**Powered cart for a tabletop camera dolly**

**Who and why**
- Small video studios and rental houses move a camera slowly across a table. Pushed by hand, the dolly jerks.
- They need a small battery cart that couples to the dolly and pushes or pulls it steadily.
- They repair their own kit between jobs.

**Performance**
- Moves a 0.4 kg dolly carrying 3 kg. The dolly needs up to 1 N to keep rolling.
- Runs forwards and backwards at three or more speeds: slowest at most 40 mm/s, fastest at least 75 mm/s.
- Speed holds as the cells run down, and changes by less than 8 mm/s on a table 1° out of level.
- Runs 5 hours on ordinary shop-bought cells, changed without tools.

**Fit**
- The dolly has a 1/4-20 UNC thread, open upwards, in a flat face 44 mm above the table. Below that face it reaches 20 mm back from the thread.
- At least two 1/4-20 UNC points for accessories.
- At most 190 x 165 x 75 mm and 400 g with cells. Clears objects 15 mm high.

**Abuse and repair**
- Coupled, it bears the full 3 kg on any accessory point without lasting bend.
- Blocked wheels, a reversed cell or a wrongly refitted lead must cause no damage.
- Wheels, drives and controls can be replaced with hand tools, without soldering.

**Setting**
- Dry, indoors. Must meet radio interference rules for battery equipment.
- 5,000 a year. A low-priced accessory: cost matters much.

---

## What the pull asks of the wheels

I measure x rearward from the axle and y from the centre line.

- **Level table:** 1 N at 33 mm wheel radius is 0.033 N m, or 0.0165 N m at each of two wheels.
- **1° slope:** 3.75 kg of dolly, load and cart adds 3.75 x 9.81 x 0.0175 = 0.64 N. Each wheel then needs 1.64 / 2 x 0.033 = 0.027 N m.
- **Deck load:** 30 N on an accessory point, shared between hitch and axle.
- **Blocked wheel:** the motor's stall torque on the fastest step, 0.18 N m.

## Let the dolly hold the front up

| Choice | Taken | Weighed | Why it loses |
|---|---|---|---|
| Stance | two wheels and a tongue | four wheels | With the mass centre 20 mm ahead of the driven axle, an idle pair 70 mm ahead would take 20 / 70 = 29% of the cart's weight off the driven wheels; the hitch takes 20 / 122.5 = 16% |
| Drive | two small gearmotors in line with the wheels | one motor | It would run at 0.033 N m against 0.035 rated, before any slope |
| Motor position | across the cart | two right-angle gearmotors lengthwise | They are about 19 mm high in 23.5 mm of room, and lie where the button and switches hang |
| Cells | two AA | four AA abreast | 59 mm of cells in an 89 mm box leaves 15 mm a side; the board is 23.4 mm wide |
| Speed | regulated motor voltage | switched resistors | Speed would follow the cells as they sag |
| Deck | aluminium sheet | moulded ABS | As a 50 mm wide, 3 mm beam under 30 N, aluminium sags 0.14 mm and ABS about 4.5 mm |

The hitch hole is 122.5 mm ahead of the axle and 59.5 mm ahead of the box. The dolly fills the first 20 mm behind the hole, and both accessory holes fit in the rest. Uncoupled, the cart tips about 18° onto its tongue.

## One plate carries everything

The plate is 167 x 92 x 3 mm, with its underside at the dolly's 44 mm. Drives, board, button and box all hang from it, so it stays whole during a repair.

With 30 N on the front accessory hole, the hitch takes 30 x 94.5 / 122.5 = 23.1 N. The moment at that hole is 23.1 x 28 = 647 N mm. The net section is 42.6 mm wide, so the stress is 647 / (42.6 x 3² / 6) = 10.1 MPa, far below yield at about 190 MPa.

The screws set the thickness. Their sunk seats leave 1.4 mm of straight hole; a 2 mm plate would leave 0.4 mm. The accessory threads get about two turns, which is little. Both lie between the dolly and the box, so a long screw reaches neither the dolly nor the cells.

## From gearmotor to tread

The bought N20 gearmotor has a 380:1 gearbox. At 3 V it runs free at 42 rpm and stalls at 0.27 N m. It has 3.75 ohms, takes 0.05 A idle, and gives 0.36 N m per ampere and 51.6 mm/s per volt.

On the level each motor takes 0.0165 / 0.36 + 0.05 = 0.096 A and loses 0.36 V in its winding:

| Step | Speed | Stall torque per wheel |
|---|---|---|
| 1.0 V | (1.0 - 0.36) x 51.6 = 33 mm/s | 0.078 N m |
| 1.5 V | 59 mm/s | 0.126 N m |
| 2.07 V | 88 mm/s | 0.18 N m |

The slope's 0.027 N m stays below the 0.035 N m rating and every stall value.

The motor's top is 6 mm below the plate, so a 6 mm aluminium bar fills the gap. It takes the plate's screws from above and a stock motor bracket from below.

A brass axle joins the 3 mm D shaft to the bought wheel's 5.4 x 3.7 mm socket. The wheel is pressed on before the axle meets the motor, which keeps the press force off the gearbox.

The gearbox's own bushes carry the wheel. With the deck load each wheel bears about 8 N, 16.7 mm beyond the gearbox nose. The 3 mm shaft is weakest where its flat starts, with a section modulus of 2.0 mm³: 8 x 15.9 / 2.0 = 64 MPa. Even doubled for the notch, that is about half of plain steel's yield. Bush wear needs a test.

## Grip is the tighter limit

The cart weighs 3.4 N, with its mass centre about 20 mm ahead of the axle, so the wheels carry about 2.9 N. Pulling at 44 mm height takes some of that off:

- **Level, pulling 1 N:** 2.5 N remains, so friction of 0.4 is enough.
- **1° uphill, pulling:** 2.3 N remains for 1.64 N of thrust, which needs 0.7. A smooth or dusty table may let the tyres slip.

Pushing adds load to the wheels instead. Ballast would help, but only 49 g is free under the mass limit.

## Cells, circuit and leads that cannot be mixed up

The cells lie lengthwise and load from below. End pads stand about 0.4 mm proud of the positive contact, so a reversed cell's flat end cannot touch it.

Current runs through a resettable fuse (0.3 A hold, 0.6 A trip), the latching button, the regulator and the reversing switch to both motors. A stall of both wheels draws 0.8 A on the middle step and 1.1 A on the fast one, so the fuse trips. On the slow step it may not, but each motor then takes only 1.0² / 3.75 = 0.27 W.

The fuse is soldered to the cells' positive contact. On the board it would leave the cells' lead unprotected: pinched in a repair, the lead could short the cells and get hot enough to burn. A tripped fuse gets hot itself, so it lies 1.4 mm clear of the ABS below it. Whether that gap is enough isn't shown; if the ABS softens in a test, the fuse must sit higher.

Four leads of 26 AWG wire plug into the board. The motors have two poles, the button three and the cells four, and the wires use only the outer ones. A plug does not enter a narrower socket, and in a wider one it reaches at most one live pole. Swapped motor plugs only exchange forward and backward. Each motor has a 100 nF capacitor against interference.

## Materials and processes at 5,000 a year

| Piece | Material | Process | What it asks of the shape |
|---|---|---|---|
| Plate | aluminium 5052-H32 | laser-cut, machined, anodised black | flat; machined from one side |
| Box | ABS | injection moulded | draft; side slots open to the rim |
| Battery door | ABS | injection moulded | latch and tabs in a straight pull |
| Motor mount, 2 | aluminium 6061-T6 | sawn bar, drilled, tapped | through holes only |
| Axle, 2 | brass C360 | turned, flats milled, tapped | round, from 8 mm bar |
| Board | FR4 | etched, soldered | switches above, sockets below |

Wheels, gearmotors, brackets, contacts, fuses, switches, plugs, clips and screws are bought, and so is the loose 1/4-20 UNC screw knob that clamps the tongue to the dolly. These volumes do not justify tooling them.

## Assembly and repair

1. Press each wheel onto its axle. Solder the capacitor and lead to the motor, fit the axle and tighten its set screw. Screw bracket and motor to the mount.
2. Push the contacts into the box. Solder the fuse to the positive one, then the cells' lead to the fuse and the negative one.
3. Fit the button to the plate, then both drives, the board and the cable clips. Plug in the motors and the button.
4. With the plate upside down, lay the open box on the tongue and plug in its lead. Close it with four screws.
5. Insert the cells, hook in the door and snap it shut.

For a repair, four screws free the box. A wheel comes off with its axle after one set screw is loosened.

## Check against the brief

- **3 kg dolly:** torque met; grip when pulling uphill to be tested. Tyres that slip must give way to grippier ones.
- **Directions and speeds:** both directions and three steps met. 33 mm/s and 88 mm/s are calculated for good cells and 1 N. Missed with a dolly that rolls almost freely: the slow step then reaches (1.0 - 0.19) x 51.6 = 42 mm/s, over the 40 allowed. It must be set to about 0.9 V, for 37 mm/s.
- **Speed over cell life:** the slow step should hold; to be tested. Not shown for the middle step: cells at 1.8 V leave it 0.3 V for losses in fuse, regulator, switches and wires, which have to be added up. Missed on the fast step: cells at 1.8 V give at best (1.8 - 0.36) x 51.6 = 74 mm/s, less circuit losses. Before release a step-up stage must go ahead of the regulator; it draws more current from the cells, so the fuse's ratings and the running time have to be worked out again. The model has neither this stage nor the regulator yet.
- **1° slope:** met by calculation if the tyres grip: (0.027 - 0.0165) / 0.36 x 3.75 x 51.6 = about 6 mm/s, against 8.
- **5 hours:** about 2 Ah / 0.19 A = 10.5 h; to be tested.
- **Cell change without tools:** met.
- **Dolly and accessories:** met, with a 6.8 mm hitch hole for the loose screw knob and two threaded points.
- **Size:** met, 171 x 148.5 x 66 mm.
- **Mass:** met, 351 g with cells; the loose knob and the missing electronics must share the other 49 g.
- **Clearance:** met, 19 mm.
- **3 kg on the deck:** plate met at 10.1 MPa. To be tested: the gearbox bushes, and the ABS motor brackets, whose two screws together hold 8 x 17.5 / 5.75 = 24 N. If either gives way, the axle needs a bearing of its own.
- **Blocked wheels:** to be tested, above all one wheel blocked on the middle step: 0.5 A may not trip the fuse, and that motor takes 1.5² / 3.75 = 0.6 W. If the step-up stage needs a larger fuse, the fast step is the worse case: 2.07 / 3.75 + 0.096 = 0.65 A may not trip it either, with 2.07² / 3.75 = 1.14 W in the blocked motor. Should a motor overheat, each must get its own fuse.
- **Reversed cell, swapped leads:** met by shape. The fuse on the positive contact also guards the cells' lead. To be tested: whether the fuse's thin wires bear a tug on that lead in a repair.
- **Repair without soldering:** met if wheels are stocked on their axles, and drives, button and box with their leads. A worn slide switch means a new board.
- **Dry indoor use:** met; the slots are unsealed.
- **Interference:** to be tested.
- **Volume:** the processes suit 5,000 a year.
- **Cost:** not costed; open until parts and labour are priced and the buyer has named a target.

design.py (build123d, millimetres) builds the pieces and their assembly, and ends with product, the parts list, where each made piece names the folder of its shop programs. Its other words: bodies: what moves as one, the first standing still; joins: how the copies of a body hold; joints: a tree, each at 0 in the pose drawn; holds_by: the pair that keeps a setting, or hand, or load; stops: copies that meet at the end of a range; rolls: how it runs on the floor; cables: drawn only; order: each copy with the way it comes from, and how far; show: about six seconds of the product at work; stands: false if it is held, hung or bolted down; along: threaded on before the wire is fixed; part_of: the larger machine; yearly: how many are made in a year; spec: the ratings, loads, sizes and flows of such a product; turn: leaves its place by turning; drives: what moves each axis; tools: tool points with their payload. Part 1 of 2:

FILE: design.py
"""Motorized camera dolly cart: a two-wheeled battery tractor with a hitch tongue.

x runs to the rear, y to the right, z up; the axle lies over the origin.
"""
from functools import cache
from itertools import pairwise
from math import atan, cos, degrees, radians, sin, tan

from build123d import *


# Stance
tyre_r = 33
axle_z = tyre_r
half_track = 61
plate_z = 44  # underside of the plate
draft = 1
fine_draft = 0.6

# Plate
plate_t = 3
plate_top = plate_z + plate_t
plate_w = 92
rear_x = 29
hitch_x = -122.5
tip_r = 15.5
tongue_angle = 16.5
neck_x = -88.3
corner_r, shoulder_r, neck_r = 5, 8, 2
edge_chamfer = 0.4
hitch_d = 6.8  # clears the 1/4-20 UNC screw knob that couples the dolly; this loose knob is left out
accessory_xs = (-94.5, -70)
accessory_d, accessory_pitch = 6.35, 1.27  # 1/4-20 UNC
hitch_mouth_d, accessory_mouth_d = 7.5, 7
screw_d, screw_hole_d = 3, 3.4
screw_head_d, head_seat_d, head_sink = 5.6, 6, 0.5
box_screws = [(x, side * y) for x, y in ((-57.7, 22), (21.5, 40)) for side in (-1, 1)]
mount_pitch, mount_y = 17, 25.7
mount_screws = [(end * mount_pitch / 2, side * mount_y) for side in (-1, 1) for end in (-1, 1)]
badge_x, badge_w, badge_l, badge_r, badge_depth = 17.3, 7.5, 30, 2, 0.4
button_at = (-41.7, -31.5)
button_hole_d = 10.2
switch_x, direction_y, speed_y = -31.4, 25.8, 37.3
knob_slot_l, knob_slot_w = 11.5, 5
tick_near, tick_knee, tick_far, tick_pitch, tick_splay = 3.5, 4.6, 5.7, 3.8, 0.7
tick_w, tick_depth = 0.5, 0.22

# Box, from its underside
box_h = 25
box_z = plate_z - box_h
box_l = 92
box_x = rear_x - box_l / 2
wall = 1.5
box_edge_r, floor_edge_r = 1.5, 0.5
box_screw_d, boss_d, boss_hole_d, web_t, boss_draft = 2.9, 5.4, 2.4, 0.7, 0.5
boss_mouth_d, boss_mouth_depth = 3.3, 9  # the hole steps down, which keeps its core pin stiff
shaft_slot_w = 9.4
vent_x, vent_w, vent_h = -33, 4.6, 15.5
panel_w, panel_h, panel_depth = 13, 18.5, 0.2

# Battery bay for two AA cells (IEC LR6, to 14.5 x 50.5)
bay_x, bay_y = -30.2, 2.25
opening_l, opening_w = 56, 30.5
bay_l = 55.2
bay_front, bay_rear = bay_x - bay_l / 2, bay_x + bay_l / 2
cell_d, cell_l, nub_d, nub_h = 14.3, 50.3, 5.1, 1.2
cell_pitch, cell_z, trough_r = 14.8, 9.1, 7.35
cell_ys = (bay_y - cell_pitch / 2, bay_y + cell_pitch / 2)
rib_z, valley_z = 13.2, 15.6
pad_t, pad_window = 1.7, 9
latch_w, latch_near, latch_far = 13, -14, -19.5
finger_w, finger_far = 9, -22
tab_pitch, tab_w, tab_l, tab_t = 29, 4, 2.6, 1.2
door_t, door_play = 1.4, 0.15
dimple_d, dimple_depth, dimple_y = 2.5, 0.15, -9  # inside the door, behind the latch
latch_t, latch_h, latch_bend_r, latch_catch, latch_ramp = 1.2, 9, 0.6, 0.7, 2.6

# Battery contacts, a bought set for AA cells
contact_t, contact_w, contact_h, contact_r = 0.4, 11, 10, 1
contact_play, contact_barb, contact_barb_l = 0.1, 0.2, 1.2  # a barb on each edge bites into the end of the slot
pip_d, pip_h = 2, 0.7  # the positive contact is an embossed pip
lug_w, lug_top, lug_eye_d, lug_eye_z = 3, 12.6, 1.5, 11
waist_w, waist_h = 3.8, 7.4
spring_d, spring_tip_d, spring_wire, spring_coils, spring_free, spring_start = 8.2, 3.2, 0.5, 4.5, 10, 60
clinches, clinch_w, clinch_l, clinch_first = 3, 1.2, 0.9, 15  # tabs are folded over the spring's first coil
slot_top = cell_z + contact_h / 2
spring_fitted = bay_l - 2 * contact_t - pip_h - cell_l
fuse_d, fuse_t, fuse_pitch, fuse_lead_d = 7.4, 3.1, 5.1, 0.5  # a leaded resettable fuse, soldered to the positive contact's lug

# N20 metal gearmotor, from its front face; it lies on the axle, clear of the bay, the button and the board
motor_y = 43.6
motor_w, motor_h, gearbox_l, can_l, end_cap_l = 12, 10, 9, 13.5, 1.5
motor_l = gearbox_l + can_l + end_cap_l
frame_t, frame_r, frame_pitch = 0.8, 0.5, 4.1  # its three plates
post_d, post_at, gear_d, gear_at = 1.8, (4.2, 3.6), 6, (-2.1, 1.8)
nose_d, nose_l, tail_d, tail_l = 4, 0.7, 5, 1.2
motor_shaft_d, motor_shaft_l, motor_flat, motor_flat_l, shaft_play = 3, 10, 2.5, 8.5, 0.02
tag_x, tag_l, tag_w, tag_t = 4.3, 1.6, 1.5, 0.3
capacitor_d, capacitor_t, capacitor_rise, lead_d = 4, 1.6, 5.2, 0.4

# Its stock bracket, and the flat bar that both are screwed to
bracket_l, bracket_w, bracket_h, bracket_wall, bracket_ear = 25, 11.5, 11.5, 1.4, 2
bracket_pitch, bracket_play, key_h = 18, 0.05, 0.6
mount_t, mount_w, mount_front, mount_rear, mount_in = 6, 22, -18.5, 12.5, 21.5
mount_z, mount_mid = plate_z - mount_t, mount_in + mount_w / 2
bracket_y = mount_in + mount_w - bracket_w / 2
bracket_screws = [(end * bracket_pitch / 2, bracket_y) for end in (-1, 1)]
small_screw_d, small_screw_l, small_hole_d, small_head_d, small_head_h = 2, 6, 2.2, 4, 1.6
tap_chamfer = 0.2

# Axle, from the motor's 3 mm D shaft to the 5.4 x 3.7 double-flat socket of hobby wheels
shaft_d, shaft_flats, shaft_grip, press = 5.4, 3.7, 8, 0.04
collar_d, collar_l, collar_gap, axle_core_d = 8, 4, 0.3, 2.8
axle_y = motor_y + nose_l + collar_gap
hub_y = axle_y + collar_l  # inner end of the wheel's hub
lead_in, edge_break = 0.4, 0.2
axle_bore_l = motor_y + motor_shaft_l - axle_y - edge_break / 2  # the shaft's chamfer stops on the step
set_screw_d, set_screw_l = 2.5, 3

# Rim of the bought hobby wheel, outward from its middle plane
spokes, spoke_phase = 5, 48
rim_r, rim_half, lip_r = 26.2, 12.8, 0.6
band_r, band_half = 27.2, 9.8
mouth_r, barrel_r, step_r, step_z, step_t = 23.7, 24.3, 22, 7, 2
crown_r, crown_z, spoke_tip_z, spoke_t = 9.5, 11.7, 9.2, 2.9
spoke_root_w, spoke_taper, valley_r, spoke_edge_r = 15.2, 0.2, 4.5, 0.7
dish_r, dish_floor_r, dish_z, cap_r, cap_z = 8.6, 5.4, 8.6, 4.7, 10.3
hub_r, hub_core_d, sleeve_r, sleeve_t, sleeve_z = 4, 3.4, 6.7, 1.1, -2
hub_end = hub_y - half_track
spoke_rib_t, rib_hub_z, rib_barrel_z = 1.4, -5, 3

# Tyre
tyre_half, bead_half = 13.25, 12.7
tread_edge, sidewall_r = (32.3, 9.6), 29.2
tyre_wall = 2.5
bead_stretch = 0.6  # the beads are moulded this much under the rim's radius
ring_grooves, ring_w, ring_depth = (0, 2.4, 5.9), 0.6, 0.8
groove_depth, sipe_w, zigzag_w, zigzag_end_r = 0.55, 0.7, 0.55, 30
blocks, sipes, zigzags = 40, 80, 32
tread_repeats, tread_phase = 8, 0.65
block_sipe = [(0, 0), (-0.9, 2.4)]  # (along the tread, across it)
long_sipe = [(0.4, 2.4), (-0.9, 4.6), (-2.1, 5.9)]
zigzag_paths = [
    [(-3.2, 5.9), (-3.6, 8), (-0.5, 9.1), (-0.7, 14)],
    [(-2.1, 5.9), (-2.3, 7.2), (0.7, 8.3), (0.5, 14)],
    [(-0.9, 5.9), (-0.9, 6.5), (1.9, 7.5), (1.7, 14)],
]

# Board and controls
board_t, board_top = 1.6, mount_z  # screwed under the right motor mount
board_z = board_top - board_t
board_front, board_rear, board_in, board_out = -58, -13, 20.2, 43.6
board_notch, board_r = (-53.5, 27), 1
board_screws = [(-15.5, mount_mid + end * 8) for end in (-1, 1)]
socket_y, socket_first, socket_gap = 31, -21.3, 1.4  # a row of JST PH sockets under the board
# The pole count keys each circuit, and the cells' plug is too wide for any other socket; wires take the two outer poles
socket_poles = {"right motor": 2, "left motor": 2, "cells": 4, "button": 3}
socket_end, socket_l, socket_h, socket_pitch, socket_offset, socket_pin_hole = 1.95, 4.5, 6, 2, 0.55, 0.75
plug_end, plug_l, plug_in, plug_out = 1.35, 3.4, 4.8, 2  # socket and plug reach past an outer pole by their end
pole_span = {use: (poles - 1) * socket_pitch for use, poles in socket_poles.items()}
socket_steps = [(a + b) / 2 + 2 * socket_end + socket_gap for a, b in pairwise(pole_span.values())]
socket_xs = {use: socket_first - sum(socket_steps[:k]) for k, use in enumerate(socket_poles)}
switch_l, switch_w, switch_h, switch_shell = 15, 7, 5.5, 0.5
switch_pins = [(x, y) for y in (-1.25, 1.25) for x in (-4, -2, 2, 4)]
switch_pin_hole, pin_tail = 0.9, 3
knob_w, knob_proud, knob_step, knob_ribs = 4, 3.2, 2, 6
bezel_w, bezel_skirt, bezel_h, bezel_top_w, bezel_edge_r = 14.2, 1.8, 3.2, 11.6, 0.5
cap_w, cap_top, cap_travel, cap_edge_r = 9.2, 7.5, 2.5, 0.7
button_d, button_pitch, button_thread_l, button_l = 10, 0.75, 10.5, 15
button_tag_y, button_tag_l = 2.5, 3.5
nut_flats, nut_h = 16, 5
wire_d = 1.2  # 26 AWG
clip_w, clip_t, clip_gap, clip_hook_w, clip_hook_l = 10, 1, 1.4, 4, 6
lead_xs = {**{use: socket_xs[use] for use in ("right motor", "left motor")}, "button": -43.2}  # where the leads rise past the board

ON_BASE = (Align.CENTER, Align.CENTER, Align.MIN)
HANGING = (Align.CENTER, Align.CENTER, Align.MAX)


def polar(r, angle):
    return r * cos(radians(angle)), r * sin(radians(angle))


def level(z):
    return Plane.XY.offset(z)


def lean(height, angle=fine_draft):
    return height * tan(radians(angle))


def core_pin(depth):
    """What the stepped core pin of a screw boss takes out, from z = 0 down, with a lead-in at the mouth and at the step."""
    mouth, hole, lower = boss_mouth_d / 2, boss_hole_d / 2, depth - boss_mouth_depth
    with BuildPart(mode=Mode.PRIVATE) as pin:
        with BuildSketch(Plane.XZ):
            Polygon((0, 0), (0, -depth), (hole - lean(lower, boss_draft), -depth), (hole, -boss_mouth_depth),
                    (mouth - lean(boss_mouth_depth, boss_draft), lead_in - boss_mouth_depth), (mouth, -edge_break), (mouth + edge_break, 0), align=None)
        revolve(axis=Axis.Z)
    return pin.part


# ---------------------------------------------------------------- Plate

def plate_outline():
    tangent = (hitch_x - tip_r * sin(radians(tongue_angle)), tip_r * cos(radians(tongue_angle)))
    neck_y = tangent[1] + (neck_x - tangent[0]) * tan(radians(tongue_angle))
    shoulder_x = neck_x + plate_w / 2 - neck_y
    side = [tangent, (neck_x, neck_y), (shoulder_x, plate_w / 2), (rear_x, plate_w / 2)]
    other = [(x, -y) for x, y in side]
    with BuildSketch(mode=Mode.PRIVATE) as outline:
        with BuildLine():
            Polyline(*other, *reversed(side))
            ThreePointArc(side[0], (hitch_x - tip_r, 0), other[0])
        make_face()
        for x, radius in ((rear_x, corner_r), (shoulder_x, shoulder_r), (neck_x, neck_r)):
            fillet(outline.vertices().filter_by_position(Axis.X, x - 0.01, x + 0.01), radius)
    return outline.sketch


def ticks():
    """The three position marks beside each knob, point by point; the outer ones bend away from the middle."""
    return [[(switch_x + k * (tick_pitch + splay), y - off) for off, splay in ((tick_near, 0), (tick_knee, 0), (tick_far, tick_splay)) if k or off != tick_knee]
            for y in (direction_y, speed_y) for k in (-1, 0, 1)]


def make_plate():
    top = level(plate_t)
    with BuildPart() as plate:
        extrude(plate_outline(), amount=plate_t)
        chamfer(plate.edges().group_by(Axis.Z)[-1], edge_chamfer)
        with Locations(top):
            with Locations((hitch_x, 0)):
                CounterSinkHole(hitch_d / 2, hitch_mouth_d / 2, counter_sink_angle=90)
            with Locations(*[(x, 0) for x in accessory_xs]):
                CounterSinkHole(accessory_d / 2, accessory_mouth_d / 2, counter_sink_angle=90)
            with Locations(button_at):
                Hole(button_hole_d / 2)
        with Locations(level(plate_t - head_sink + (head_seat_d - screw_head_d) / 2)):
            with Locations(*box_screws, *mount_screws):
                CounterSinkHole(screw_hole_d / 2, head_seat_d / 2, counter_sink_angle=90)
        with BuildSketch(top):
            with Locations((switch_x, direction_y), (switch_x, speed_y)):
                SlotOverall(knob_slot_l, knob_slot_w)
        extrude(amount=-plate_t, mode=Mode.SUBTRACT)
        with BuildSketch(top):
            with Locations((badge_x, 0)):
                RectangleRounded(badge_w, badge_l, badge_r)
        extrude(amount=-badge_depth, mode=Mode.SUBTRACT)
        with BuildSketch(top):
            for points in ticks():
                for start, end in zip(points, points[1:]):
                    SlotCenterPoint((Vector(start) + Vector(end)) / 2, end, tick_w)
        extrude(amount=-tick_depth, taper=45, mode=Mode.SUBTRACT)
    return plate.part


# ---------------------------------------------------------------- Box and door

@cache
def box_body():
    """The outside of the box, with a shallow panel round each side vent."""
    with BuildPart(mode=Mode.PRIVATE) as body:
        with BuildSketch(level(box_h)):
            with Locations((box_x, 0)):
                RectangleRounded(box_l, plate_w, corner_r)
        extrude(amount=-box_h, taper=draft)
        fillet(body.edges().group_by(Axis.Z)[0], box_edge_r)
        for side in (-1, 1):
            with Locations(Location((vent_x, side * (plate_w / 2 + 1 - panel_depth), box_h), (-side * draft, 0, 0))):
                Box(panel_w, 2, 2 * panel_h, mode=Mode.SUBTRACT)
    return body.part


def troughs(grow, between_z):
    """Two round troughs side by side, open below and filled between to that height."""
    with BuildPart(mode=Mode.PRIVATE) as shape:
        half, flare = cell_pitch / 2 + trough_r + grow, lean(cell_z, draft)
        with BuildSketch(Plane.YZ.offset(bay_x)):
            with Locations(*[(y, cell_z) for y in cell_ys]):
                Circle(trough_r + grow)
            Polygon((bay_y - half - flare, 0), (bay_y + half + flare, 0), (bay_y + half, cell_z), (cell_ys[1], between_z),
                    (cell_ys[0], between_z), (bay_y - half, cell_z), align=None)
        extrude(amount=bay_l, both=True)
        with BuildSketch():
            with Locations((bay_x, bay_y)):
                Rectangle(bay_l + 2 * (grow + lean(slot_top)), 2 * opening_w)
        extrude(amount=box_h, taper=fine_draft, mode=Mode.INTERSECT)
    return shape.part


@cache
def bay_room():
    """The room for the cells, their contacts, the door and its latch."""
    slot, flare = contact_t + contact_play, 2 * lean(slot_top)
    with BuildPart(mode=Mode.PRIVATE) as room:
        add(troughs(0, rib_z))
        # End pads: they seat the door, hold the contacts and keep a reversed cell off them.
        with BuildSketch(level(box_h)):
            with Locations((bay_front - 1, bay_y), (bay_rear + 1, bay_y)):
                Rectangle(2 * (pad_t + 1), 2 * opening_w)
        extrude(amount=wall - box_h, taper=fine_draft, mode=Mode.SUBTRACT)
        with BuildSketch():
            with Locations(*[(bay_front + pad_t / 2 + 0.1, y) for y in cell_ys]):
                Rectangle(pad_t + 0.2 + flare, pad_window)
            with Locations((bay_rear - pad_t / 2 - 0.1, bay_y)):
                Rectangle(pad_t + 0.2 + flare, cell_pitch + pad_window)
        extrude(amount=slot_top, taper=fine_draft)
        with BuildSketch():
            with Locations(*[(bay_front + slot / 2, y) for y in cell_ys]):
                Rectangle(slot + flare, contact_w + contact_play + flare)
            with Locations((bay_rear - slot / 2, bay_y)):
                Rectangle(slot + flare, cell_pitch + contact_w + contact_play + flare)
        extrude(amount=slot_top, taper=fine_draft)
        # The lugs pass through the roof.
        with BuildSketch(level(slot_top)):
            with Locations(*[(bay_front + pad_t / 2, y) for y in cell_ys]):
                Rectangle(pad_t, lug_w + 0.6)
        extrude(amount=lug_top - contact_h / 2, taper=fine_draft / 2)
        with BuildSketch():
            with Locations((bay_x, bay_y)):
                Rectangle(opening_l, opening_w)
            with Locations((bay_x, (latch_far + bay_y) / 2)):
                Rectangle(latch_w, bay_y - latch_far)
            with Locations((bay_x, (finger_far + bay_y) / 2)):
                Rectangle(finger_w, bay_y - finger_far)
        extrude(amount=wall)
    return room.part


def make_box():
    with BuildPart() as box:
        add(box_body())
        with BuildSketch(level(box_h)):
            with Locations((box_x, 0)):
                RectangleRounded(box_l - 2 * wall, plate_w - 2 * wall, corner_r - wall)
        extrude(amount=wall - box_h, taper=draft, mode=Mode.SUBTRACT)
        fillet(box.edges(Select.LAST).group_by(Axis.Z)[0], floor_edge_r)
        add(troughs(wall, valley_z))
        # Screw bosses stand off the nearest wall, and a thin web ties them to it
        for x, y in box_screws:
            toward = (box_x - box_l / 2 + wall, y) if x < 0 else (x, (plate_w / 2 - wall) * y / abs(y))
            with BuildSketch(level(box_h)):
                with Locations((x, y)):
                    Circle(boss_d / 2)
            extrude(amount=1 - box_h, taper=-boss_draft)
            with BuildSketch(level(box_h)):
                with Locations((Vector(x, y) + Vector(toward)) / 2):
                    Rectangle(*((abs(toward[0] - x), web_t) if x < 0 else (web_t, abs(toward[1] - y))))
            extrude(amount=1 - box_h, taper=-boss_draft)
        with Locations(*[(x, y, box_h) for x, y in box_screws]):
            add(core_pin(box_h - wall), mode=Mode.SUBTRACT)
        add(bay_room(), mode=Mode.SUBTRACT)
        # Notches for the door's tabs
        with BuildSketch(level(wall)):
            with Locations((bay_x, bay_y + opening_w / 2)):
                with GridLocations(tab_pitch, 0, 2, 1):
                    Rectangle(tab_w + 0.6, 5)
        extrude(amount=box_h, taper=-draft, mode=Mode.SUBTRACT)
        # Shaft slots and vents run out to the rim.
        flare = lean(box_h, draft)
        with BuildSketch(Plane.XZ.offset(plate_w / 2 - wall), Plane.XZ.offset(wall - plate_w / 2)):
            with Locations((0, axle_z - box_z)):
                Circle(shaft_slot_w / 2)
            for x, w, z in ((0, shaft_slot_w, axle_z - box_z), (vent_x, vent_w, box_h - vent_h)):
                Polygon((x - w / 2, z), (x + w / 2, z), (x + w / 2 + flare, z + box_h), (x - w / 2 - flare, z + box_h), align=None)
        extrude(amount=wall + 0.5, both=True, mode=Mode.SUBTRACT)
    return box.part


latch_mid = (latch_near + latch_far) / 2 + 0.1
latch_foot_in, latch_foot_out = latch_near - 0.3, latch_far + 0.2
catch_z = wall + 0.1
door_edge = bay_y + opening_w / 2 - door_play


def latch_gap():
    """The gap between the two legs of the latch, in the y-z plane."""
    with BuildSketch(mode=Mode.PRIVATE) as gap:
        with BuildLine():
            Polyline((latch_mid - latch_bend_r, latch_h), (latch_foot_out + latch_t, 0), (latch_foot_in - latch_t, 0), (latch_mid + latch_bend_r, latch_h))
            ThreePointArc((latch_mid + latch_bend_r, latch_h), (latch_mid, latch_h + latch_bend_r), (latch_mid - latch_bend_r, latch_h))
        make_face()
    return gap.sketch


def make_door():
    section, bow, width = Plane.YZ.offset(bay_x), latch_bend_r + latch_t, latch_w - 4 * door_play
    with BuildPart() as door:
        # The latch: a U spring with a barb at each side of a finger lip
        with BuildSketch(section):
            with BuildLine():
                Polyline((latch_mid - bow, latch_h), (latch_foot_out, 0), (bay_y, 0), (bay_y, door_t), (latch_foot_in, door_t), (latch_mid + bow, latch_h))
                ThreePointArc((latch_mid + bow, latch_h), (latch_mid, latch_h + bow), (latch_mid - bow, latch_h))
            make_face()
            Polygon((latch_far - latch_catch, catch_z), (latch_foot_out + 0.7, catch_z), (latch_foot_out + 0.7, catch_z + latch_ramp),
                    (latch_far - latch_catch, catch_z + 0.4), align=None)
            add(latch_gap(), mode=Mode.SUBTRACT)
        extrude(amount=width / 2, both=True)
        with BuildSketch():
            with Locations((bay_x, 0)):
                Rectangle(width, 2 * opening_w)
        extrude(amount=2 * latch_h, taper=fine_draft, mode=Mode.INTERSECT)
        with Locations((bay_x, latch_foot_out - 0.7, door_t)):
            Box(finger_w, 2, latch_h, align=ON_BASE, mode=Mode.SUBTRACT)
        with Locations((bay_x, latch_foot_out - 0.4, 0)):
            Box(finger_w - 4 * door_play, 1.6, tab_t, align=ON_BASE)
        with Locations((bay_x, bay_y, 0)):
            Box(opening_l - 2 * door_play, opening_w - 2 * door_play, door_t, align=ON_BASE)
        with BuildSketch(level(door_t)):
            with Locations((bay_x, dimple_y)):
                Circle(dimple_d / 2)
        extrude(amount=-dimple_depth, taper=10 * draft, mode=Mode.SUBTRACT)
        with BuildSketch(section.offset(-tab_pitch / 2), section.offset(tab_pitch / 2)):
            Polygon((door_edge - 2, door_t), (door_edge, door_t), (door_edge, catch_z), (door_edge + tab_l, catch_z),
                    (door_edge + tab_l, catch_z + tab_t - 0.4), (door_edge + tab_l - 0.6, catch_z + tab_t), (door_edge - 1.6, catch_z + tab_t), align=None)
        extrude(amount=tab_w / 2, both=True)
    return door.part


# ---------------------------------------------------------------- Battery contacts

def contact_barbs(width):
    """A saw tooth on both edges of a contact, sloping toward the end that goes in first."""
    with BuildSketch(mode=Mode.PRIVATE) as barbs:
        Trapezoid(width + 2 * contact_barb, contact_barb_l, degrees(atan(contact_barb_l / contact_barb)), align=(Align.CENTER, Align.MIN))
    return barbs.sketch


def terminal_outline():
    with BuildSketch(mode=Mode.PRIVATE) as outline:
        Rectangle(contact_w, contact_h)
        Rectangle(lug_w, lug_top, align=(Align.CENTER, Align.MIN))
        fillet(outline.vertices(), contact_r / 2)
        add(contact_barbs(contact_w))
        with Locations((0, lug_eye_z)):
            Circle(lug_eye_d / 2, mode=Mode.SUBTRACT)
    return outline.sketch


def bridge_outline():
    with BuildSketch(mode=Mode.PRIVATE) as outline:
        with GridLocations(cell_pitch, 0, 2, 1):
            Rectangle(contact_w, contact_h)
        Rectangle(waist_w, waist_h)
        fillet(outline.vertices(), contact_r / 2)
        add(contact_barbs(cell_pitch + contact_w))
    return outline.sketch


def coil_radius(turn):
    return (spring_d - spring_wire - (spring_d - spring_tip_d) * turn / spring_coils) / 2


def contact(outline, pip_x=None, spring_x=None):
    """A flat contact, with an embossed pip for a cell's positive end or clinch tabs for a spring, or both."""
    top = contact_t + spring_wire
    with BuildPart(mode=Mode.PRIVATE) as plate:
        extrude(outline, amount=contact_t)
        if pip_x is not None:
            for z, mode in ((contact_t, Mode.ADD), (0, Mode.SUBTRACT)):
                with Locations((pip_x, 0, z)):
                    Cone(pip_d / 2 + pip_h, pip_d / 2, pip_h, align=ON_BASE, mode=mode)
        if spring_x is not None:
            for angle in range(clinch_first, 360, 360 // clinches):
                edge = coil_radius(angle / 360) + spring_wire / 2
                back = edge + contact_t
                with BuildSketch(Location((spring_x, 0, 0), (0, 0, spring_start + angle)) * Plane.XZ.location):
                    Polygon((edge, contact_t), (back, contact_t), (back, top + contact_t), (back - clinch_l, top + contact_t), (back - clinch_l, top), (edge, top), align=None)
                extrude(amount=clinch_w / 2, both=True)
    return plate.part


def make_terminal_plate():
    with BuildPart() as terminal:
        add(contact(terminal_outline(), pip_x=0))
    return terminal.part


def make_spring_plate():
    with BuildPart() as terminal:
        add(contact(terminal_outline(), spring_x=0))
    return terminal.part


def make_bridge_plate():
    with BuildPart() as bridge:
        add(contact(bridge_outline(), pip_x=cell_pitch / 2, spring_x=-cell_pitch / 2))
    return bridge.part


def make_cell_spring():
    """A conical coil at its fitted length, with flat turns at both ends."""
    steps, flat = 12, 0.75
    turns = [k / steps for k in range(round(spring_coils * steps) + 1)]
    height = lambda turn: spring_wire / 2 + (spring_fitted - spring_wire) * min(max((turn - flat) / (spring_coils - 2 * flat), 0), 1)
    with BuildPart() as spring:
        with BuildLine():
            coil = Spline(*[(*polar(coil_radius(turn), 360 * turn + spring_start), height(turn)) for turn in turns])
        with BuildSketch(Plane(coil @ 0, z_dir=coil % 0)):
            Circle(spring_wire / 2)
        sweep()
    return spring.part


def make_fuse():
    """A coated disc that lies flat between the two lugs; its leads run toward +y, and the front one crosses the positive lug."""
    with BuildPart() as fuse:
        Cylinder(fuse_d / 2, fuse_t)
        fillet(fuse.edges().filter_by(GeomType.CIRCLE), fuse_t / 3)
        with BuildSketch(Plane.XZ):
            with GridLocations(fuse_pitch, 0, 2, 1):
                Circle(fuse_lead_d / 2)
        extrude(amount=-(cell_pitch + lug_w) / 2)
    return fuse.part


def make_cell():
    with BuildPart() as cell:
        Cylinder(cell_d / 2, cell_l - nub_h, align=ON_BASE)
        chamfer(cell.edges().filter_by(GeomType.CIRCLE), 0.4)
        Cylinder(nub_d / 2, cell_l, align=ON_BASE)
    return cell.part


# ---------------------------------------------------------------- Motor mount and axle

def double_flat(d, flats):
    with BuildSketch(mode=Mode.PRIVATE) as section:
        Circle(d / 2)
        Rectangle(2 * d, flats, mode=Mode.INTERSECT)
    return section.sketch


def mount_holes():
    """Place and thread of each hole, as the bar lies on the right; the left one is turned over, and carries no board."""
    return [*[((x, y), screw_d) for x, y in mount_screws if y > 0], *[(at, small_screw_d) for at in (*bracket_screws, *board_screws)]]


def make_motor_mount():
    """The origin lies on the cart's centre line over the axle, in the middle of the bar's thickness."""
    with BuildPart() as mount:
        with Locations(((mount_front + mount_rear) / 2, mount_mid)):
            Box(mount_rear - mount_front, mount_w, mount_t)
        for at, d in mount_holes():
            with Locations(at):
                Hole(d / 2)
        chamfer(mount.edges().filter_by(GeomType.CIRCLE).group_by(Axis.Z)[-1], tap_chamfer)
    return mount.part


def axle_profile():
    """The turned outside, from the collar's end to the tip, as (radius, length)."""
    tip = collar_l + shaft_grip
    return [(collar_d / 2 - edge_break, 0), (collar_d / 2, edge_break), (collar_d / 2, collar_l - edge_break), (collar_d / 2 - edge_break, collar_l),
            (shaft_d / 2, collar_l), (shaft_d / 2, tip - lead_in), (shaft_d / 2 - lead_in, tip)]


def make_axle():
    with BuildPart() as axle:
        with BuildSketch(Plane.XZ):
            Polygon((0, 0), *axle_profile(), (0, collar_l + shaft_grip), align=None)
        revolve(axis=Axis.Z)
        with BuildSketch(level(collar_l)):
            with GridLocations(0, shaft_flats + shaft_d, 1, 2):
                Rectangle(shaft_d, shaft_d)
        extrude(amount=shaft_grip, mode=Mode.SUBTRACT)
        Hole(axle_core_d / 2)
        with Locations(Plane.XY.reverse()):
            CounterSinkHole(motor_shaft_d / 2, motor_shaft_d / 2 + lead_in, axle_bore_l, 90)
        # The set screw bears on the flat of the motor's shaft.
        with Locations(Plane((collar_d / 2, 0, collar_l / 2), z_dir=(1, 0, 0))):
            Hole(set_screw_d / 2, collar_d / 2)
    return axle.part


# ---------------------------------------------------------------- Bought drive parts

def make_gearbox():
    with BuildPart() as gearbox:
        with BuildSketch(*[level(-k * frame_pitch) for k in range(3)]):
            RectangleRounded(motor_w, motor_h, frame_r)
        extrude(amount=-frame_t)
        with BuildSketch():
            for (x, y), d in ((post_at, post_d), (gear_at, gear_d)):
                with Locations((x, y), (-x, -y)):
                    Circle(d / 2)
        extrude(amount=-gearbox_l)
        Cylinder(nose_d / 2, nose_l, align=ON_BASE)
        with Locations((0, 0, nose_l)):
            Hole(motor_shaft_d / 2, nose_l + frame_pitch + frame_t)
    return gearbox.part


def make_output_shaft():
    with BuildPart() as shaft:
        with Locations((0, 0, motor_shaft_l)):
            Cylinder((motor_shaft_d - shaft_play) / 2, motor_shaft_l + frame_pitch + frame_t, align=HANGING)
        chamfer(shaft.edges().group_by(Axis.Z)[-1], edge_break)
        with Locations((motor_flat - motor_shaft_d / 2, 0, motor_shaft_l)):
            Box(motor_shaft_d, motor_shaft_d, motor_flat_l, align=(Align.MIN, Align.CENTER, Align.MAX), mode=Mode.SUBTRACT)
    return shaft.part


def make_motor():
    with BuildPart() as motor:
        with BuildSketch(level(-gearbox_l)):
            add(double_flat(motor_w, motor_h))
        extrude(amount=-can_l)
        chamfer(motor.edges().group_by(Axis.Z)[-1], edge_break)
    return motor.part


def make_motor_end_cap():
    """The brush holder, with the rear bearing and both solder tags."""
    with BuildPart() as cap:
        with BuildSketch(level(-motor_l)):
            add(double_flat(motor_w, motor_h))
        extrude(amount=end_cap_l)
        with Locations((0, 0, -motor_l)):
            Cylinder(tail_d / 2, tail_l, align=HANGING)
            with GridLocations(2 * tag_x, 0, 2, 1):
                Box(tag_t, tag_w, tag_l, align=HANGING)
    return cap.part


def make_capacitor():
    """A ceramic disc over the motor's rear bearing; its leads end on the inner faces of the tags."""
    x = tag_x - (tag_t + lead_d) / 2
    with BuildPart() as capacitor:
        with Locations((0, capacitor_rise)):
            Cylinder(capacitor_d / 2, capacitor_t)
        fillet(capacitor.edges().filter_by(GeomType.CIRCLE), capacitor_t / 3)
        with BuildLine():
            FilletPolyline((-x, -tag_w / 2), (-x, capacitor_rise), (x, capacitor_rise), (x, -tag_w / 2), radius=1.5)
        with BuildSketch(Plane((-x, -tag_w / 2, 0), z_dir=(0, 1, 0))):
            Circle(lead_d / 2)
        sweep()
    return capacitor.part


def make_motor_bracket():
    """A saddle that hangs from z = 0, with the wheel toward +y. Two keys reach in behind the gearbox's front plate."""
    inside = motor_w + 2 * bracket_play
    with BuildPart() as bracket:
        Box(inside + 2 * bracket_wall, bracket_w, bracket_h, align=HANGING)
        fillet(bracket.edges().filter_by(Axis.Y).group_by(Axis.Z)[0], bracket_wall)
        with BuildSketch():
            RectangleRounded(bracket_l, bracket_w, bracket_w / 3)
        extrude(amount=-bracket_ear)
        Box(inside, bracket_w, motor_h, align=HANGING, mode=Mode.SUBTRACT)
        with Locations((0, motor_y - bracket_y - (frame_pitch + frame_t) / 2)):
            with GridLocations(inside - key_h, 0, 2, 1):
                Box(key_h, frame_pitch - frame_t - bracket_play, motor_h, align=HANGING)
        with GridLocations(bracket_pitch, 0, 2, 1):
            Hole(small_hole_d / 2)
            with Locations((0, 0, -bracket_ear)):
                Cylinder(small_head_d / 2 + edge_break, bracket_h, align=HANGING, mode=Mode.SUBTRACT)
    return bracket.part


# ---------------------------------------------------------------- Wheel

def spoke_back(lift=0):
    """The back of the spokes from the hub outward, as (radius, height)."""
    return [(0, dish_z - 2.4 + lift), (sleeve_r, dish_z - 2.4 + lift), (crown_r + 1, crown_z - spoke_t + lift), (barrel_r + 0.5, spoke_tip_z - spoke_t - 0.2 + lift)]


def make_rim():
    reach = barrel_r + 0.5
    with BuildPart() as rim:
        # A dished disc, cut to a star of five spokes
        with BuildSketch(Plane.XZ):
            with BuildLine():
                Polyline(*spoke_back(), (reach, spoke_tip_z - 0.2))
                SagittaArc((reach, spoke_tip_z - 0.2), (crown_r, crown_z), -0.4)
                Line((crown_r, crown_z), (dish_r, crown_z))
                SagittaArc((dish_r, crown_z), (dish_floor_r, dish_z), 0.4)
                Polyline((dish_floor_r, dish_z), (0, dish_z), spoke_back()[0])
            make_face()
        revolve(axis=Axis.Z)
        with BuildSketch() as star:
            with PolarLocations(0, spokes):
                tip = spoke_root_w / 2 - spoke_taper * rim_r
                Polygon((0, -spoke_root_w / 2), (rim_r, -tip), (rim_r, tip), (0, spoke_root_w / 2), align=None)
            fillet([v for v in star.vertices() if Vector(v).length < step_r], valley_r)
        extrude(amount=rim_half, mode=Mode.INTERSECT)
        front = max((f for f in rim.faces() if f.center().Z > spoke_tip_z), key=lambda f: f.area)
        fillet([e for e in front.outer_wire().edges() if (e @ 0.5 - Vector(0, 0, (e @ 0.5).Z)).length < reach - 0.1], spoke_edge_r)
        with Locations((0, 0, dish_z)):
            Cone(cap_r, cap_r - 0.2, cap_z - dish_z, align=ON_BASE)
        fillet(rim.edges().filter_by_position(Axis.Z, cap_z - 0.01, cap_z + 0.01).filter_by(lambda e: e.length > 4 * cap_r), 1)
        # The barrel, with a raised band between the tyre's beads
        flare = lean(rim_half, draft)
        with BuildSketch(Plane.XZ) as barrel:
            Polygon((rim_r, -rim_half), (rim_r + 0.05, -band_half), (band_r, 0.3 - band_half), (band_r + flare, 0), (band_r, band_half - 0.3),
                    (rim_r + 0.05, band_half), (rim_r, rim_half), (mouth_r, rim_half), (mouth_r - flare, step_z), (step_r, step_z),
                    (step_r, step_z - step_t), (barrel_r - flare, step_z - step_t), (barrel_r + flare, -rim_half), align=None)
            fillet([v for v in barrel.vertices() if abs(v.Y) > rim_half - 0.01], lip_r)
        revolve(axis=Axis.Z)
        # Hub, sleeve and a rib behind each spoke
        root_z = spoke_back()[0][1] + 0.5
        with BuildSketch(Plane.XZ):
            Polygon((0, hub_end), (hub_r - 0.3, hub_end), (hub_r, hub_end + 0.3), (hub_r + flare, root_z), (0, root_z), align=None)
            Polygon((sleeve_r - sleeve_t - 0.1, sleeve_z), (sleeve_r - 0.1, sleeve_z), (sleeve_r, root_z), (sleeve_r - sleeve_t - 0.2, root_z), align=None)
        revolve(axis=Axis.Z)
        with BuildPart(mode=Mode.PRIVATE) as rib:
            with BuildSketch(Plane.XZ):
                Polygon((hub_r - 0.5, rib_hub_z), (crown_r, sleeve_z + 1), (reach, rib_barrel_z), *reversed(spoke_back(0.5)[1:]), (hub_r - 0.5, root_z), align=None)
            extrude(amount=spoke_rib_t, both=True)
            with BuildSketch(level(crown_z)):
                Rectangle(3 * rim_r, spoke_rib_t)
            extrude(amount=hub_end - crown_z, taper=fine_draft, mode=Mode.INTERSECT)
        with PolarLocations(0, spokes):
            add(rib.part)
        with BuildSketch(level(hub_end)):
            add(double_flat(shaft_d - press, shaft_flats - press))
        extrude(amount=shaft_grip + 0.5, mode=Mode.SUBTRACT)
        with BuildSketch(level(hub_end)):
            add(double_flat(shaft_d + 0.6, shaft_flats + 0.6))
        extrude(amount=0.4, taper=45, mode=Mode.SUBTRACT)
        with Locations((0, 0, hub_end)):
            Cone(hub_core_d / 2, hub_core_d / 2 - 0.25, cap_z - 2.2 - hub_end, align=ON_BASE, mode=Mode.SUBTRACT)
    return rim.part


def tyre_section(inset=0):
    """The tyre's cross section, filled down to the rim, with its outside drawn in by inset."""
    edge, flank, bead = (tread_edge[0] - inset, tread_edge[1]), (sidewall_r, tyre_half - inset), (rim_r, bead_half - inset)
    other = lambda point: (point[0], -point[1])
    with BuildSketch(mode=Mode.PRIVATE) as section:
        with BuildLine():
            crown = ThreePointArc(other(edge), (tyre_r - inset, 0), edge)
            shoulder = TangentArc(edge, flank, tangent=crown % 1)
            mirror(shoulder, Plane.XZ)
            seat = (rim_r - bead_stretch, bead[1] - bead_stretch)
            Polyline(flank, bead, seat, other(seat), other(bead), other(flank))
        make_face()
    return section.sketch


def groove(path, width, skin):
    """The cutter of one tread groove: a path over the tread, as deep as the skin."""
    points = [Vector(p) for p in path]
    ways = [(b - a).normalized() for a, b in zip(points, points[1:])]
    mitres = [(a + b) / (1 + a.dot(b)) for a, b in zip(ways[:1] + ways, ways + ways[-1:])]
    sides = [[p + Vector(-m.Y, m.X) * side * width / 2 for p, m in zip(points, mitres)] for side in (-1, 1)]
    with BuildPart(mode=Mode.PRIVATE) as cutter:
        with BuildSketch(Plane.YZ.offset(zigzag_end_r)):
            Polygon(*sides[0], *reversed(sides[1]), align=None)
        extrude(amount=tyre_r, dir=(1, 0, 0))
        add(skin, mode=Mode.INTERSECT)
    return cutter.part


def tyre_hollow():
    with BuildSketch(mode=Mode.PRIVATE) as hollow:
        with Locations((rim_r, 0)):
            RectangleRounded(2 * (tyre_r - tyre_wall - 0.3 - rim_r), 2 * band_half, 2)
    return hollow.sketch


@cache
def tyre_sector():
    """One repeat of the tread pattern, from +x onward."""
    with BuildPart(mode=Mode.PRIVATE) as skin:
        with BuildSketch(Plane.XZ):
            with Locations((tyre_r, 0)):
                Rectangle(2 * (tyre_r - sidewall_r), 4 * tyre_half)
            add(tyre_section(groove_depth), mode=Mode.SUBTRACT)
        revolve(axis=Axis.Z)
    seamless = skin.part.rotate(Axis.Z, 180)
    rows = [(blocks, block_sipe, sipe_w, 0.5), (sipes, long_sipe, sipe_w, 0.5), *[(zigzags, path, zigzag_w, 0) for path in zigzag_paths]]
    cutters = []
    for count, path, width, stagger in rows:
        for side in (-1, 1):
            cutter = groove([(s, side * t) for s, t in path], width, seamless)
            cutters += [cutter.rotate(Axis.Z, (k + tread_phase + stagger * (side > 0)) * 360 / count) for k in range(-1, count // tread_repeats + 1)]
    with BuildPart(mode=Mode.PRIVATE) as sector:
        with BuildSketch(Plane.XZ):
            add(tyre_section())
            add(tyre_hollow(), mode=Mode.SUBTRACT)
            with Locations(*[(tyre_r - (tyre_r - tread_edge[0]) * (t / tread_edge[1]) ** 2, t) for t in {*ring_grooves, *(-t for t in ring_grooves)}]):
                Rectangle(2 * ring_depth, ring_w, mode=Mode.SUBTRACT)
        revolve(axis=Axis.Z, revolution_arc=360 / tread_repeats)
        add(cutters, mode=Mode.SUBTRACT)
    return sector.part


def full_ring(sector):
    """The solid that copies of a sector make, end to end round z."""
    step = 360 / tread_repeats
    ends = (Plane.XZ, Plane.XZ.rotated((0, 0, step)))
    faces = [f for f in sector.faces() if not any(all(abs(Vector(v).dot(end.z_dir)) < 1e-4 for v in f.vertices()) for end in ends)]
    skin = Shell(faces)
    return Solid(Shell([f for k in range(tread_repeats) for f in skin.rotate(Axis.Z, k * step).faces()]))


def make_tyre():
    with BuildPart() as tyre:
        add(full_ring(tyre_sector()), clean=False)
    return tyre.part


# ---------------------------------------------------------------- Board and controls

def board_outline():
    with BuildSketch(mode=Mode.PRIVATE) as outline:
        Polygon((board_notch[0], board_in), (board_rear, board_in), (board_rear, board_out), (board_front, board_out),
                (board_front, board_notch[1]), board_notch, align=None)
        fillet(outline.vertices(), board_r)
    return outline.sketch


def make_board():
    with BuildPart() as board:
        extrude(board_outline(), amount=board_t)
        with Locations(*board_screws):
            Hole(small_hole_d / 2)
        with Locations((switch_x, direction_y), (switch_x, speed_y)):
            with Locations(*switch_pins):
                Hole(switch_pin_hole / 2)
        for use, x in socket_xs.items():
            with Locations((x, socket_y)):
                with GridLocations(socket_pitch, 0, socket_poles[use], 1):
                    Hole(socket_pin_hole / 2)
    return board.part


def make_slide_switch():
    with BuildPart() as switch:
        Box(switch_l, switch_w, switch_h, align=ON_BASE)
        with Locations((0, 0, switch_h - switch_shell)):
            Box(switch_l - 2 * switch_shell, switch_w - 2 * switch_shell, 3, align=HANGING, mode=Mode.SUBTRACT)
            Box(knob_w + 2 * knob_step, knob_w + 0.1, switch_shell, align=ON_BASE, mode=Mode.SUBTRACT)
        with Locations(*switch_pins):
            Box(0.6, 0.4, pin_tail, align=HANGING)
    return switch.part


def make_slide_knob():
    top = plate_top + knob_proud - board_top
    with BuildPart() as knob:
        with Locations((0, 0, switch_h - switch_shell - 0.05)):
            Box(switch_l - 2 * (switch_shell + knob_step) - 0.2, switch_w - 2 * switch_shell - 0.1, 2.9, align=HANGING)
        with Locations((0, 0, top)):
            Box(knob_w, knob_w, top - switch_h + 1, align=HANGING)
        with BuildSketch(Plane.XZ):
            with Locations((0, top)):
                with GridLocations(knob_w / knob_ribs, 0, knob_ribs - 1, 1):
                    Rectangle(0.4, 0.4, rotation=45)
        extrude(amount=knob_w, both=True, mode=Mode.SUBTRACT)
    return knob.part


def ph_socket(use):
    """Top entry, hanging from z = 0, with a keyway in one wall."""
    with BuildPart(mode=Mode.PRIVATE) as socket:
        with Locations((0, socket_offset)):
            Box(pole_span[use] + 2 * socket_end, socket_l, socket_h, align=HANGING)
        with Locations((0, socket_offset, -socket_h)):
            Box(pole_span[use] + 2 * plug_end, plug_l, plug_in, align=ON_BASE, mode=Mode.SUBTRACT)
            Box(1.6, socket_l, plug_in, align=(Align.CENTER, Align.MIN, Align.MIN), mode=Mode.SUBTRACT)
        with GridLocations(socket_pitch, 0, socket_poles[use], 1):
            Box(0.5, 0.5, pin_tail, align=ON_BASE)
    return socket.part


def ph_plug(use):
    with BuildPart(mode=Mode.PRIVATE) as plug:
        with Locations((0, socket_offset, plug_in - socket_h)):
            Box(pole_span[use] + 2 * plug_end + press / 2, plug_l + press / 2, plug_in + plug_out, align=HANGING)
            Box(1.4, socket_l / 2, plug_in + plug_out, align=(Align.CENTER, Align.MIN, Align.MAX))
        chamfer(plug.edges().group_by(Axis.Z)[-1], lead_in)
        with Locations((0, socket_offset, -socket_h - plug_out)):
            Box(pole_span[use] + 2 * socket_end, socket_l, 0.8, align=ON_BASE)
    return plug.part


def make_socket():
    return ph_socket("right motor")


def make_plug():
    return ph_plug("right motor")


def make_supply_socket():
    return ph_socket("cells")


def make_supply_plug():
    return ph_plug("cells")


def make_button_socket():
    return ph_socket("button")


def make_button_plug():
    return ph_plug("button")


def make_cable_clip():
    """An adhesive pad that hangs from z = 0, with a hook whose lip keeps the wires in."""
    with BuildPart() as clip:
        with BuildSketch():
            RectangleRounded(clip_w, clip_w, clip_t)
        extrude(amount=-clip_t)
        half, roof, floor = clip_hook_l / 2, -clip_t, -clip_t - clip_gap
        with BuildSketch(Plane.XZ):
            Polygon((-half - clip_t, roof), (-half, roof), (-half, floor), (half - clip_t, floor), (half - clip_t, floor + clip_gap / 2),
                    (half + clip_t, floor - clip_t / 2), (half + clip_t, floor - clip_t), (-half - clip_t, floor - clip_t), align=None)
        extrude(amount=clip_hook_w / 2, both=True)
    return clip.part

def make_button():
    """The body of a square latching switch, with its bezel on z = 0."""
    well = cap_travel + 0.2
    with BuildPart() as button:
        Box(bezel_w, bezel_w, bezel_h, align=ON_BASE)
        chamfer(button.edges().group_by(Axis.Z)[-1], (bezel_w - bezel_top_w) / 2, bezel_h - bezel_skirt)
        fillet(button.edges().filter_by(lambda edge: edge.center().Z > 0), bezel_edge_r)
        Cylinder(button_d / 2, button_thread_l, align=HANGING)
        Cylinder(button_d / 2 - 0.6, button_l, align=HANGING)
        with Locations((0, 0, bezel_h)):
            Box(cap_w + 0.2, cap_w + 0.2, well, align=HANGING, mode=Mode.SUBTRACT)
            Hole(2.05, 9)
        with Locations((0, 0, -2)):
            Cylinder(3.05, cap_travel + 2.5, align=HANGING, mode=Mode.SUBTRACT)
        with Locations((0, -button_tag_y, -button_l), (0, button_tag_y, -button_l)):
            Box(2.4, 0.4, button_tag_l, align=HANGING)
    return button.part


def make_button_cap():
    with BuildPart() as cap:
        with Locations((0, 0, cap_top)):
            Box(cap_w, cap_w, cap_top - bezel_h + 0.2, align=HANGING)
        fillet(cap.edges().filter_by(Axis.Z) + cap.edges().group_by(Axis.Z)[-1], cap_edge_r)
        with Locations((0, 0, bezel_h)):
            Cylinder(2, bezel_h + 2, align=HANGING)
        with Locations((0, 0, -2)):
            Cylinder(3, 2, align=HANGING)
    return cap.part


def make_button_nut():
    with BuildPart() as nut:
        with BuildSketch():
            RegularPolygon(nut_flats / 2, 6, major_radius=False)
        extrude(amount=nut_h)
        Hole(button_d / 2)
    return nut.part


# ---------------------------------------------------------------- Screws

def screw(d, length, head_d, head_h=0, point=0.3):
    """A cross-recess screw: pan head if it has a head height, else countersunk."""
    with BuildPart(mode=Mode.PRIVATE) as piece:
        Cylinder(d / 2, length, align=HANGING)
        chamfer(piece.edges().group_by(Axis.Z)[0], point)
        if head_h:
            Cylinder(head_d / 2, head_h, align=ON_BASE)
            fillet(piece.edges().group_by(Axis.Z)[-1], head_h / 2)
        else:
            Cone(d / 2, head_d / 2, (head_d - d) / 2, align=HANGING)
        wing, deep = 0.29 * head_d, 0.3 * head_d
        with BuildSketch(Plane.XZ, Plane.YZ):
            Polygon((-wing, head_h), (-wing / 4, head_h - deep), (wing / 4, head_h - deep), (wing, head_h), align=None)
        extrude(amount=0.13 * d, both=True, mode=Mode.SUBTRACT)
        with Locations(Location((0, 0, head_h))):
            Cone(0.1 * d, 0.3 * d, deep, align=HANGING, mode=Mode.SUBTRACT)
    return piece.part


mount_screw_l, box_screw_l = 8, 19


def make_mount_screw():
    return screw(screw_d, mount_screw_l, screw_head_d)


def make_box_screw():
    return screw(box_screw_d, box_screw_l, screw_head_d - (screw_d - box_screw_d), point=0.9)


def make_small_screw():
    return screw(small_screw_d, small_screw_l, small_head_d, small_head_h, 0.2)


def make_set_screw():
    with BuildPart() as piece:
        Cylinder(set_screw_d / 2, set_screw_l, align=HANGING)
        chamfer(piece.edges().group_by(Axis.Z)[0], 0.3)
        with BuildSketch():
            RegularPolygon(1.3 / 2, 6, major_radius=False)
        extrude(amount=-1.2, mode=Mode.SUBTRACT)
    return piece.part


# ---------------------------------------------------------------- Places

SIDES = (-1, 1)  # copy 1 is the left one, copy 2 the right
OVER = (180, 0, 0)
cell_height = box_z + cell_z
fuse_x = bay_front + (fuse_pitch - fuse_lead_d) / 2  # its front lead touches the front of the lug
clip_xs = (lead_xs["left motor"], lead_xs["button"])
tag_y = motor_y - motor_l - 1
set_screw_top = motor_flat - motor_shaft_d / 2 + set_screw_l


def drive(side, y, angle=0):
    """A place on the axle, y to the left or right of the centre line, with z outward."""
    return Location((0, side * y, axle_z), (-90 * side, 0, 0)) * Rotation(0, 0, angle)


def in_bay(x, y, way):
    """A place on a cell's axis that faces rearward (1) or forward (-1)."""
    return Location(Plane((x, y, cell_height), x_dir=(0, way, 0), z_dir=(way, 0, 0)))


if __name__ == "__main__":
    plate, box, door = make_plate(), make_box(), make_door()
    rim, tyre = make_rim(), make_tyre()
    motor_mount, motor_bracket, axle, set_screw = make_motor_mount(), make_motor_bracket(), make_axle(), make_set_screw()
    gearbox, output_shaft, motor, motor_end_cap, capacitor = make_gearbox(), make_output_shaft(), make_motor(), make_motor_end_cap(), make_capacitor()
    terminal_plate, spring_plate, bridge_plate = make_terminal_plate(), make_spring_plate(), make_bridge_plate()
    cell_spring, cell, fuse = make_cell_spring(), make_cell(), make_fuse()
    board, slide_switch, slide_knob, socket, plug = make_board(), make_slide_switch(), make_slide_knob(), make_socket(), make_plug()
    supply_socket, supply_plug, button_socket, button_plug = make_supply_socket(), make_supply_plug(), make_button_socket(), make_button_plug()
    button, button_cap, button_nut, cable_clip = make_button(), make_button_cap(), make_button_nut(), make_cable_clip()
    mount_screw, box_screw, small_screw = make_mount_screw(), make_box_screw(), make_small_screw()
    assembly = Compound(children=[
        Location((0, 0, plate_z)) * plate,  # Plate-1
        Location((0, 0, box_z)) * box,  # Box-1
        Location((0, 0, box_z)) * door,  # Battery door-1
        *[drive(s, half_track, spoke_phase) * rim for s in SIDES],  # Rim
        *[drive(s, half_track) * tyre for s in SIDES],  # Tyre
        *[Location((0, 0, mount_z + mount_t / 2), (90 * (1 - s), 0, 0)) * motor_mount for s in SIDES],  # Motor mount
        *[Location((0, s * bracket_y, mount_z), (0, 0, 90 * (1 - s))) * motor_bracket for s in SIDES],  # Motor bracket
        *[Location((x, s * y, mount_z - bracket_ear), OVER) * small_screw for s in SIDES for x, y in bracket_screws],  # Bracket screw
        *[drive(s, motor_y) * gearbox for s in SIDES],  # Gearbox
        *[drive(s, motor_y) * motor for s in SIDES],  # Motor
        *[drive(s, motor_y) * motor_end_cap for s in SIDES],  # Motor end cap
        *[drive(s, motor_y, spoke_phase) * output_shaft for s in SIDES],  # Output shaft
        *[Location((0, s * tag_y, axle_z), (90, 0, 0)) * capacitor for s in SIDES],  # Capacitor
        *[drive(s, axle_y, spoke_phase) * axle for s in SIDES],  # Axle
        *[drive(s, axle_y, spoke_phase) * Location((set_screw_top, 0, collar_l / 2), (0, 90, 0)) * set_screw for s in SIDES],  # Set screw
        *[Location((x, y, plate_top - head_sink), (0, 0, 20)) * mount_screw for x, y in mount_screws],  # Mount screw
        *[Location((x, y, plate_top - head_sink - (screw_d - box_screw_d) / 2), (0, 0, 50)) * box_screw for x, y in box_screws],  # Box screw
        in_bay(bay_front, cell_ys[1], 1) * terminal_plate,  # Terminal plate-1
        in_bay(bay_front, cell_ys[0], 1) * spring_plate,  # Spring plate-1
        in_bay(bay_rear, bay_y, -1) * bridge_plate,  # Bridge plate-1
        Location((fuse_x, bay_y, cell_height + lug_eye_z)) * fuse,  # Fuse-1
        in_bay(bay_front + contact_t, cell_ys[0], 1) * cell_spring,  # Cell spring-1
        in_bay(bay_rear - contact_t, cell_ys[1], -1) * cell_spring,  # Cell spring-2
        in_bay(bay_front + contact_t + spring_fitted, cell_ys[0], 1) * cell,  # Cell-1
        in_bay(bay_rear - contact_t - spring_fitted, cell_ys[1], -1) * cell,  # Cell-2
        Location((0, 0, board_z)) * board,  # Board-1
        *[Location((x, y, board_z), OVER) * small_screw for x, y in board_screws],  # Board screw
        Location((switch_x, direction_y, board_top)) * slide_switch,  # Direction switch-1
        Location((switch_x - knob_step, direction_y, board_top)) * slide_knob,  # Direction knob-1
        Location((switch_x, speed_y, board_top)) * slide_switch,  # Speed switch-1
        Location((switch_x + knob_step, speed_y, board_top)) * slide_knob,  # Speed knob-1
        *[Location((socket_xs[use], socket_y, board_z)) * socket for use in ("right motor", "left motor")],  # Socket
        *[Location((socket_xs[use], socket_y, board_z)) * plug for use in ("right motor", "left motor")],  # Plug
        Location((socket_xs["cells"], socket_y, board_z)) * supply_socket,  # Supply socket-1
        Location((socket_xs["cells"], socket_y, board_z)) * supply_plug,  # Supply plug-1
        Location((socket_xs["button"], socket_y, board_z)) * button_socket,  # Button socket-1
        Location((socket_xs["button"], socket_y, board_z)) * button_plug,  # Button plug-1
        *[Location((x, 0, plate_z)) * cable_clip for x in clip_xs],  # Cable clip
        Location((*button_at, plate_top)) * button,  # Power switch-1
        Location((*button_at, plate_top)) * button_cap,  # Power button-1
        Location((*button_at, plate_z - nut_h)) * button_nut,  # Switch nut-1
    ])


# ---------------------------------------------------------------- Product

def copies(name, *numbers):
    return [f"{name}-{n}" for n in numbers]


def male(d, pitch, start, end):
    return [{"male": True, "d": d, "pitch": pitch, "from": [0, 0, -start], "to": [0, 0, -end]}]


def wire(colour, *points):
    return {"d": wire_d, "finish": f"{colour} plastic", "through": [["frame", list(at), list(way)] for at, way in points]}


UP, DOWN, FORE, AFT, LEFT, RIGHT = [0, 0, 1], [0, 0, -1], [-1, 0, 0], [1, 0, 0], [0, -1, 0], [0, 1, 0]
DRIVES = (("left", 1, -1), ("right", 2, 1))  # name, copy, side
drive_steps = []
for name, n, side in DRIVES:
    drive_steps += [
        # The wheel is pressed onto the loose axle, which stands on its collar: the gearbox bears no press force.
        {"group": f"{name} wheel and axle", "steps": [
            {"put": [f"Axle-{n}"]},
            {"put": [f"Rim-{n}", f"Tyre-{n}"], "from": [0, side, 0], "travel": 15}]},
        # The capacitor and the motor's lead, with its plug, are soldered to the tags in one step.
        {"group": f"{name} motor", "steps": [
            {"put": [f"Gearbox-{n}", f"Motor-{n}", f"Motor end cap-{n}", f"Output shaft-{n}"]},
            {"put": [f"Capacitor-{n}"], "from": UP, "travel": 10},
            {"put": [f"@{name} wheel and axle"], "from": [0, side, 0], "travel": 12},
            {"put": [f"Set screw-{n}"], "from": [cos(radians(spoke_phase)), 0, -side * sin(radians(spoke_phase))], "travel": 8},
            {"put": [f"Motor bracket-{n}"], "from": DOWN, "travel": 15}]},
        {"group": f"{name} drive", "steps": [
            {"put": [f"Motor mount-{n}"]},
            {"put": [f"@{name} motor"], "from": DOWN, "travel": 15},
            {"put": copies("Bracket screw", 2 * n - 1, 2 * n), "from": DOWN, "travel": 20}]}]

# Supply: 3 V from two AA cells in series; 0.2 A running, 1.1 A at most with both motors stalled; plugs and 26 AWG wires bear 2 A.
# Cells -> Fuse-1, resettable, 0.3 A hold and 0.6 A trip -> Supply plug-1 -> Button plug-1 -> power button, which stops both drives -> 2 A regulator.
# Motor rail: the regulator gives 1.0, 1.5 or 2.07 V as the speed switch sets it, and holds the slow steps until the cells are spent.
# It feeds the direction switch (two poles, off in the middle), then Plug-1 -> right motor and Plug-2, crossed -> left motor.
# There is no brake, encoder, sensor or fan. Only the cells' lead passes from box to plate; its loop lets the box lie on the tongue.
run_z = plate_z - clip_t - clip_gap / 2  # along the plate, through the clips
bend = 5.5  # of the wires at lugs and tags
low_z, riser_y = box_z + 4.6, board_in - 0.8  # under the plugs; up between bay and board
lug_x, lug_z = bay_front + contact_t, cell_height + lug_eye_z
button_tag_z = plate_top - button_l - button_tag_l


def pole(use, end):
    """Where the front (-1) or rear (1) wire leaves a plug."""
    return socket_xs[use] + end * pole_span[use] / 2, socket_y + socket_offset, board_z - socket_h - plug_out


def lane(use, end):
    """The x at which a wire runs beside the other of its lead."""
    return lead_xs[use] + end * socket_pitch / 2


def riser(use, end):
    """A wire from its plug, under the board and up past its inner edge."""
    x, y, z = pole(use, end)
    top = lane(use, end)
    return [((x, y, z), DOWN), (((x + top) / 2, (y + riser_y) / 2, low_z), list(Vector(top - x, riser_y - y).normalized())), ((top, riser_y, z + 1), UP)]


def crossing(use, end):
    """On from the riser, over the battery bay and through a clip."""
    x = lane(use, end)
    return [*riser(use, end), ((x, 11, run_z), LEFT), ((x, -clip_w / 2, run_z), LEFT)]


def motor_tag(side, end, y, z):
    """The end of a run along the plate, which turns down onto the outer face of a tag."""
    x = -end * (tag_x + (tag_t + wire_d) / 2)
    return [((x - bend, y, z), AFT), ((x, side * tag_y, z - bend), DOWN), ((x, side * tag_y, axle_z), DOWN)]


def right_motor_lead(end):
    z = run_z - 0.8 * (end + 1)
    return [*riser("right motor", end), ((pole("right motor", end)[0], tag_y, z - 6), UP), ((socket_first + 6, tag_y, z), AFT), *motor_tag(1, end, tag_y, z)]


def left_motor_lead(end):
    y = 0.6 * (end + 1) - tag_y
    return [*crossing("left motor", end), ((socket_first + 2, y, run_z), AFT), *motor_tag(-1, end, y, run_z)]


def button_lead(end):
    x, y = lane("button", end), button_at[1] + end * button_tag_y
    return [*crossing("button", end), ((x, -20, run_z - 6), DOWN), ((x, -20, button_tag_z), DOWN), ((x, (y - 20) / 2, low_z), LEFT), ((button_at[0], y, button_tag_z), UP)]
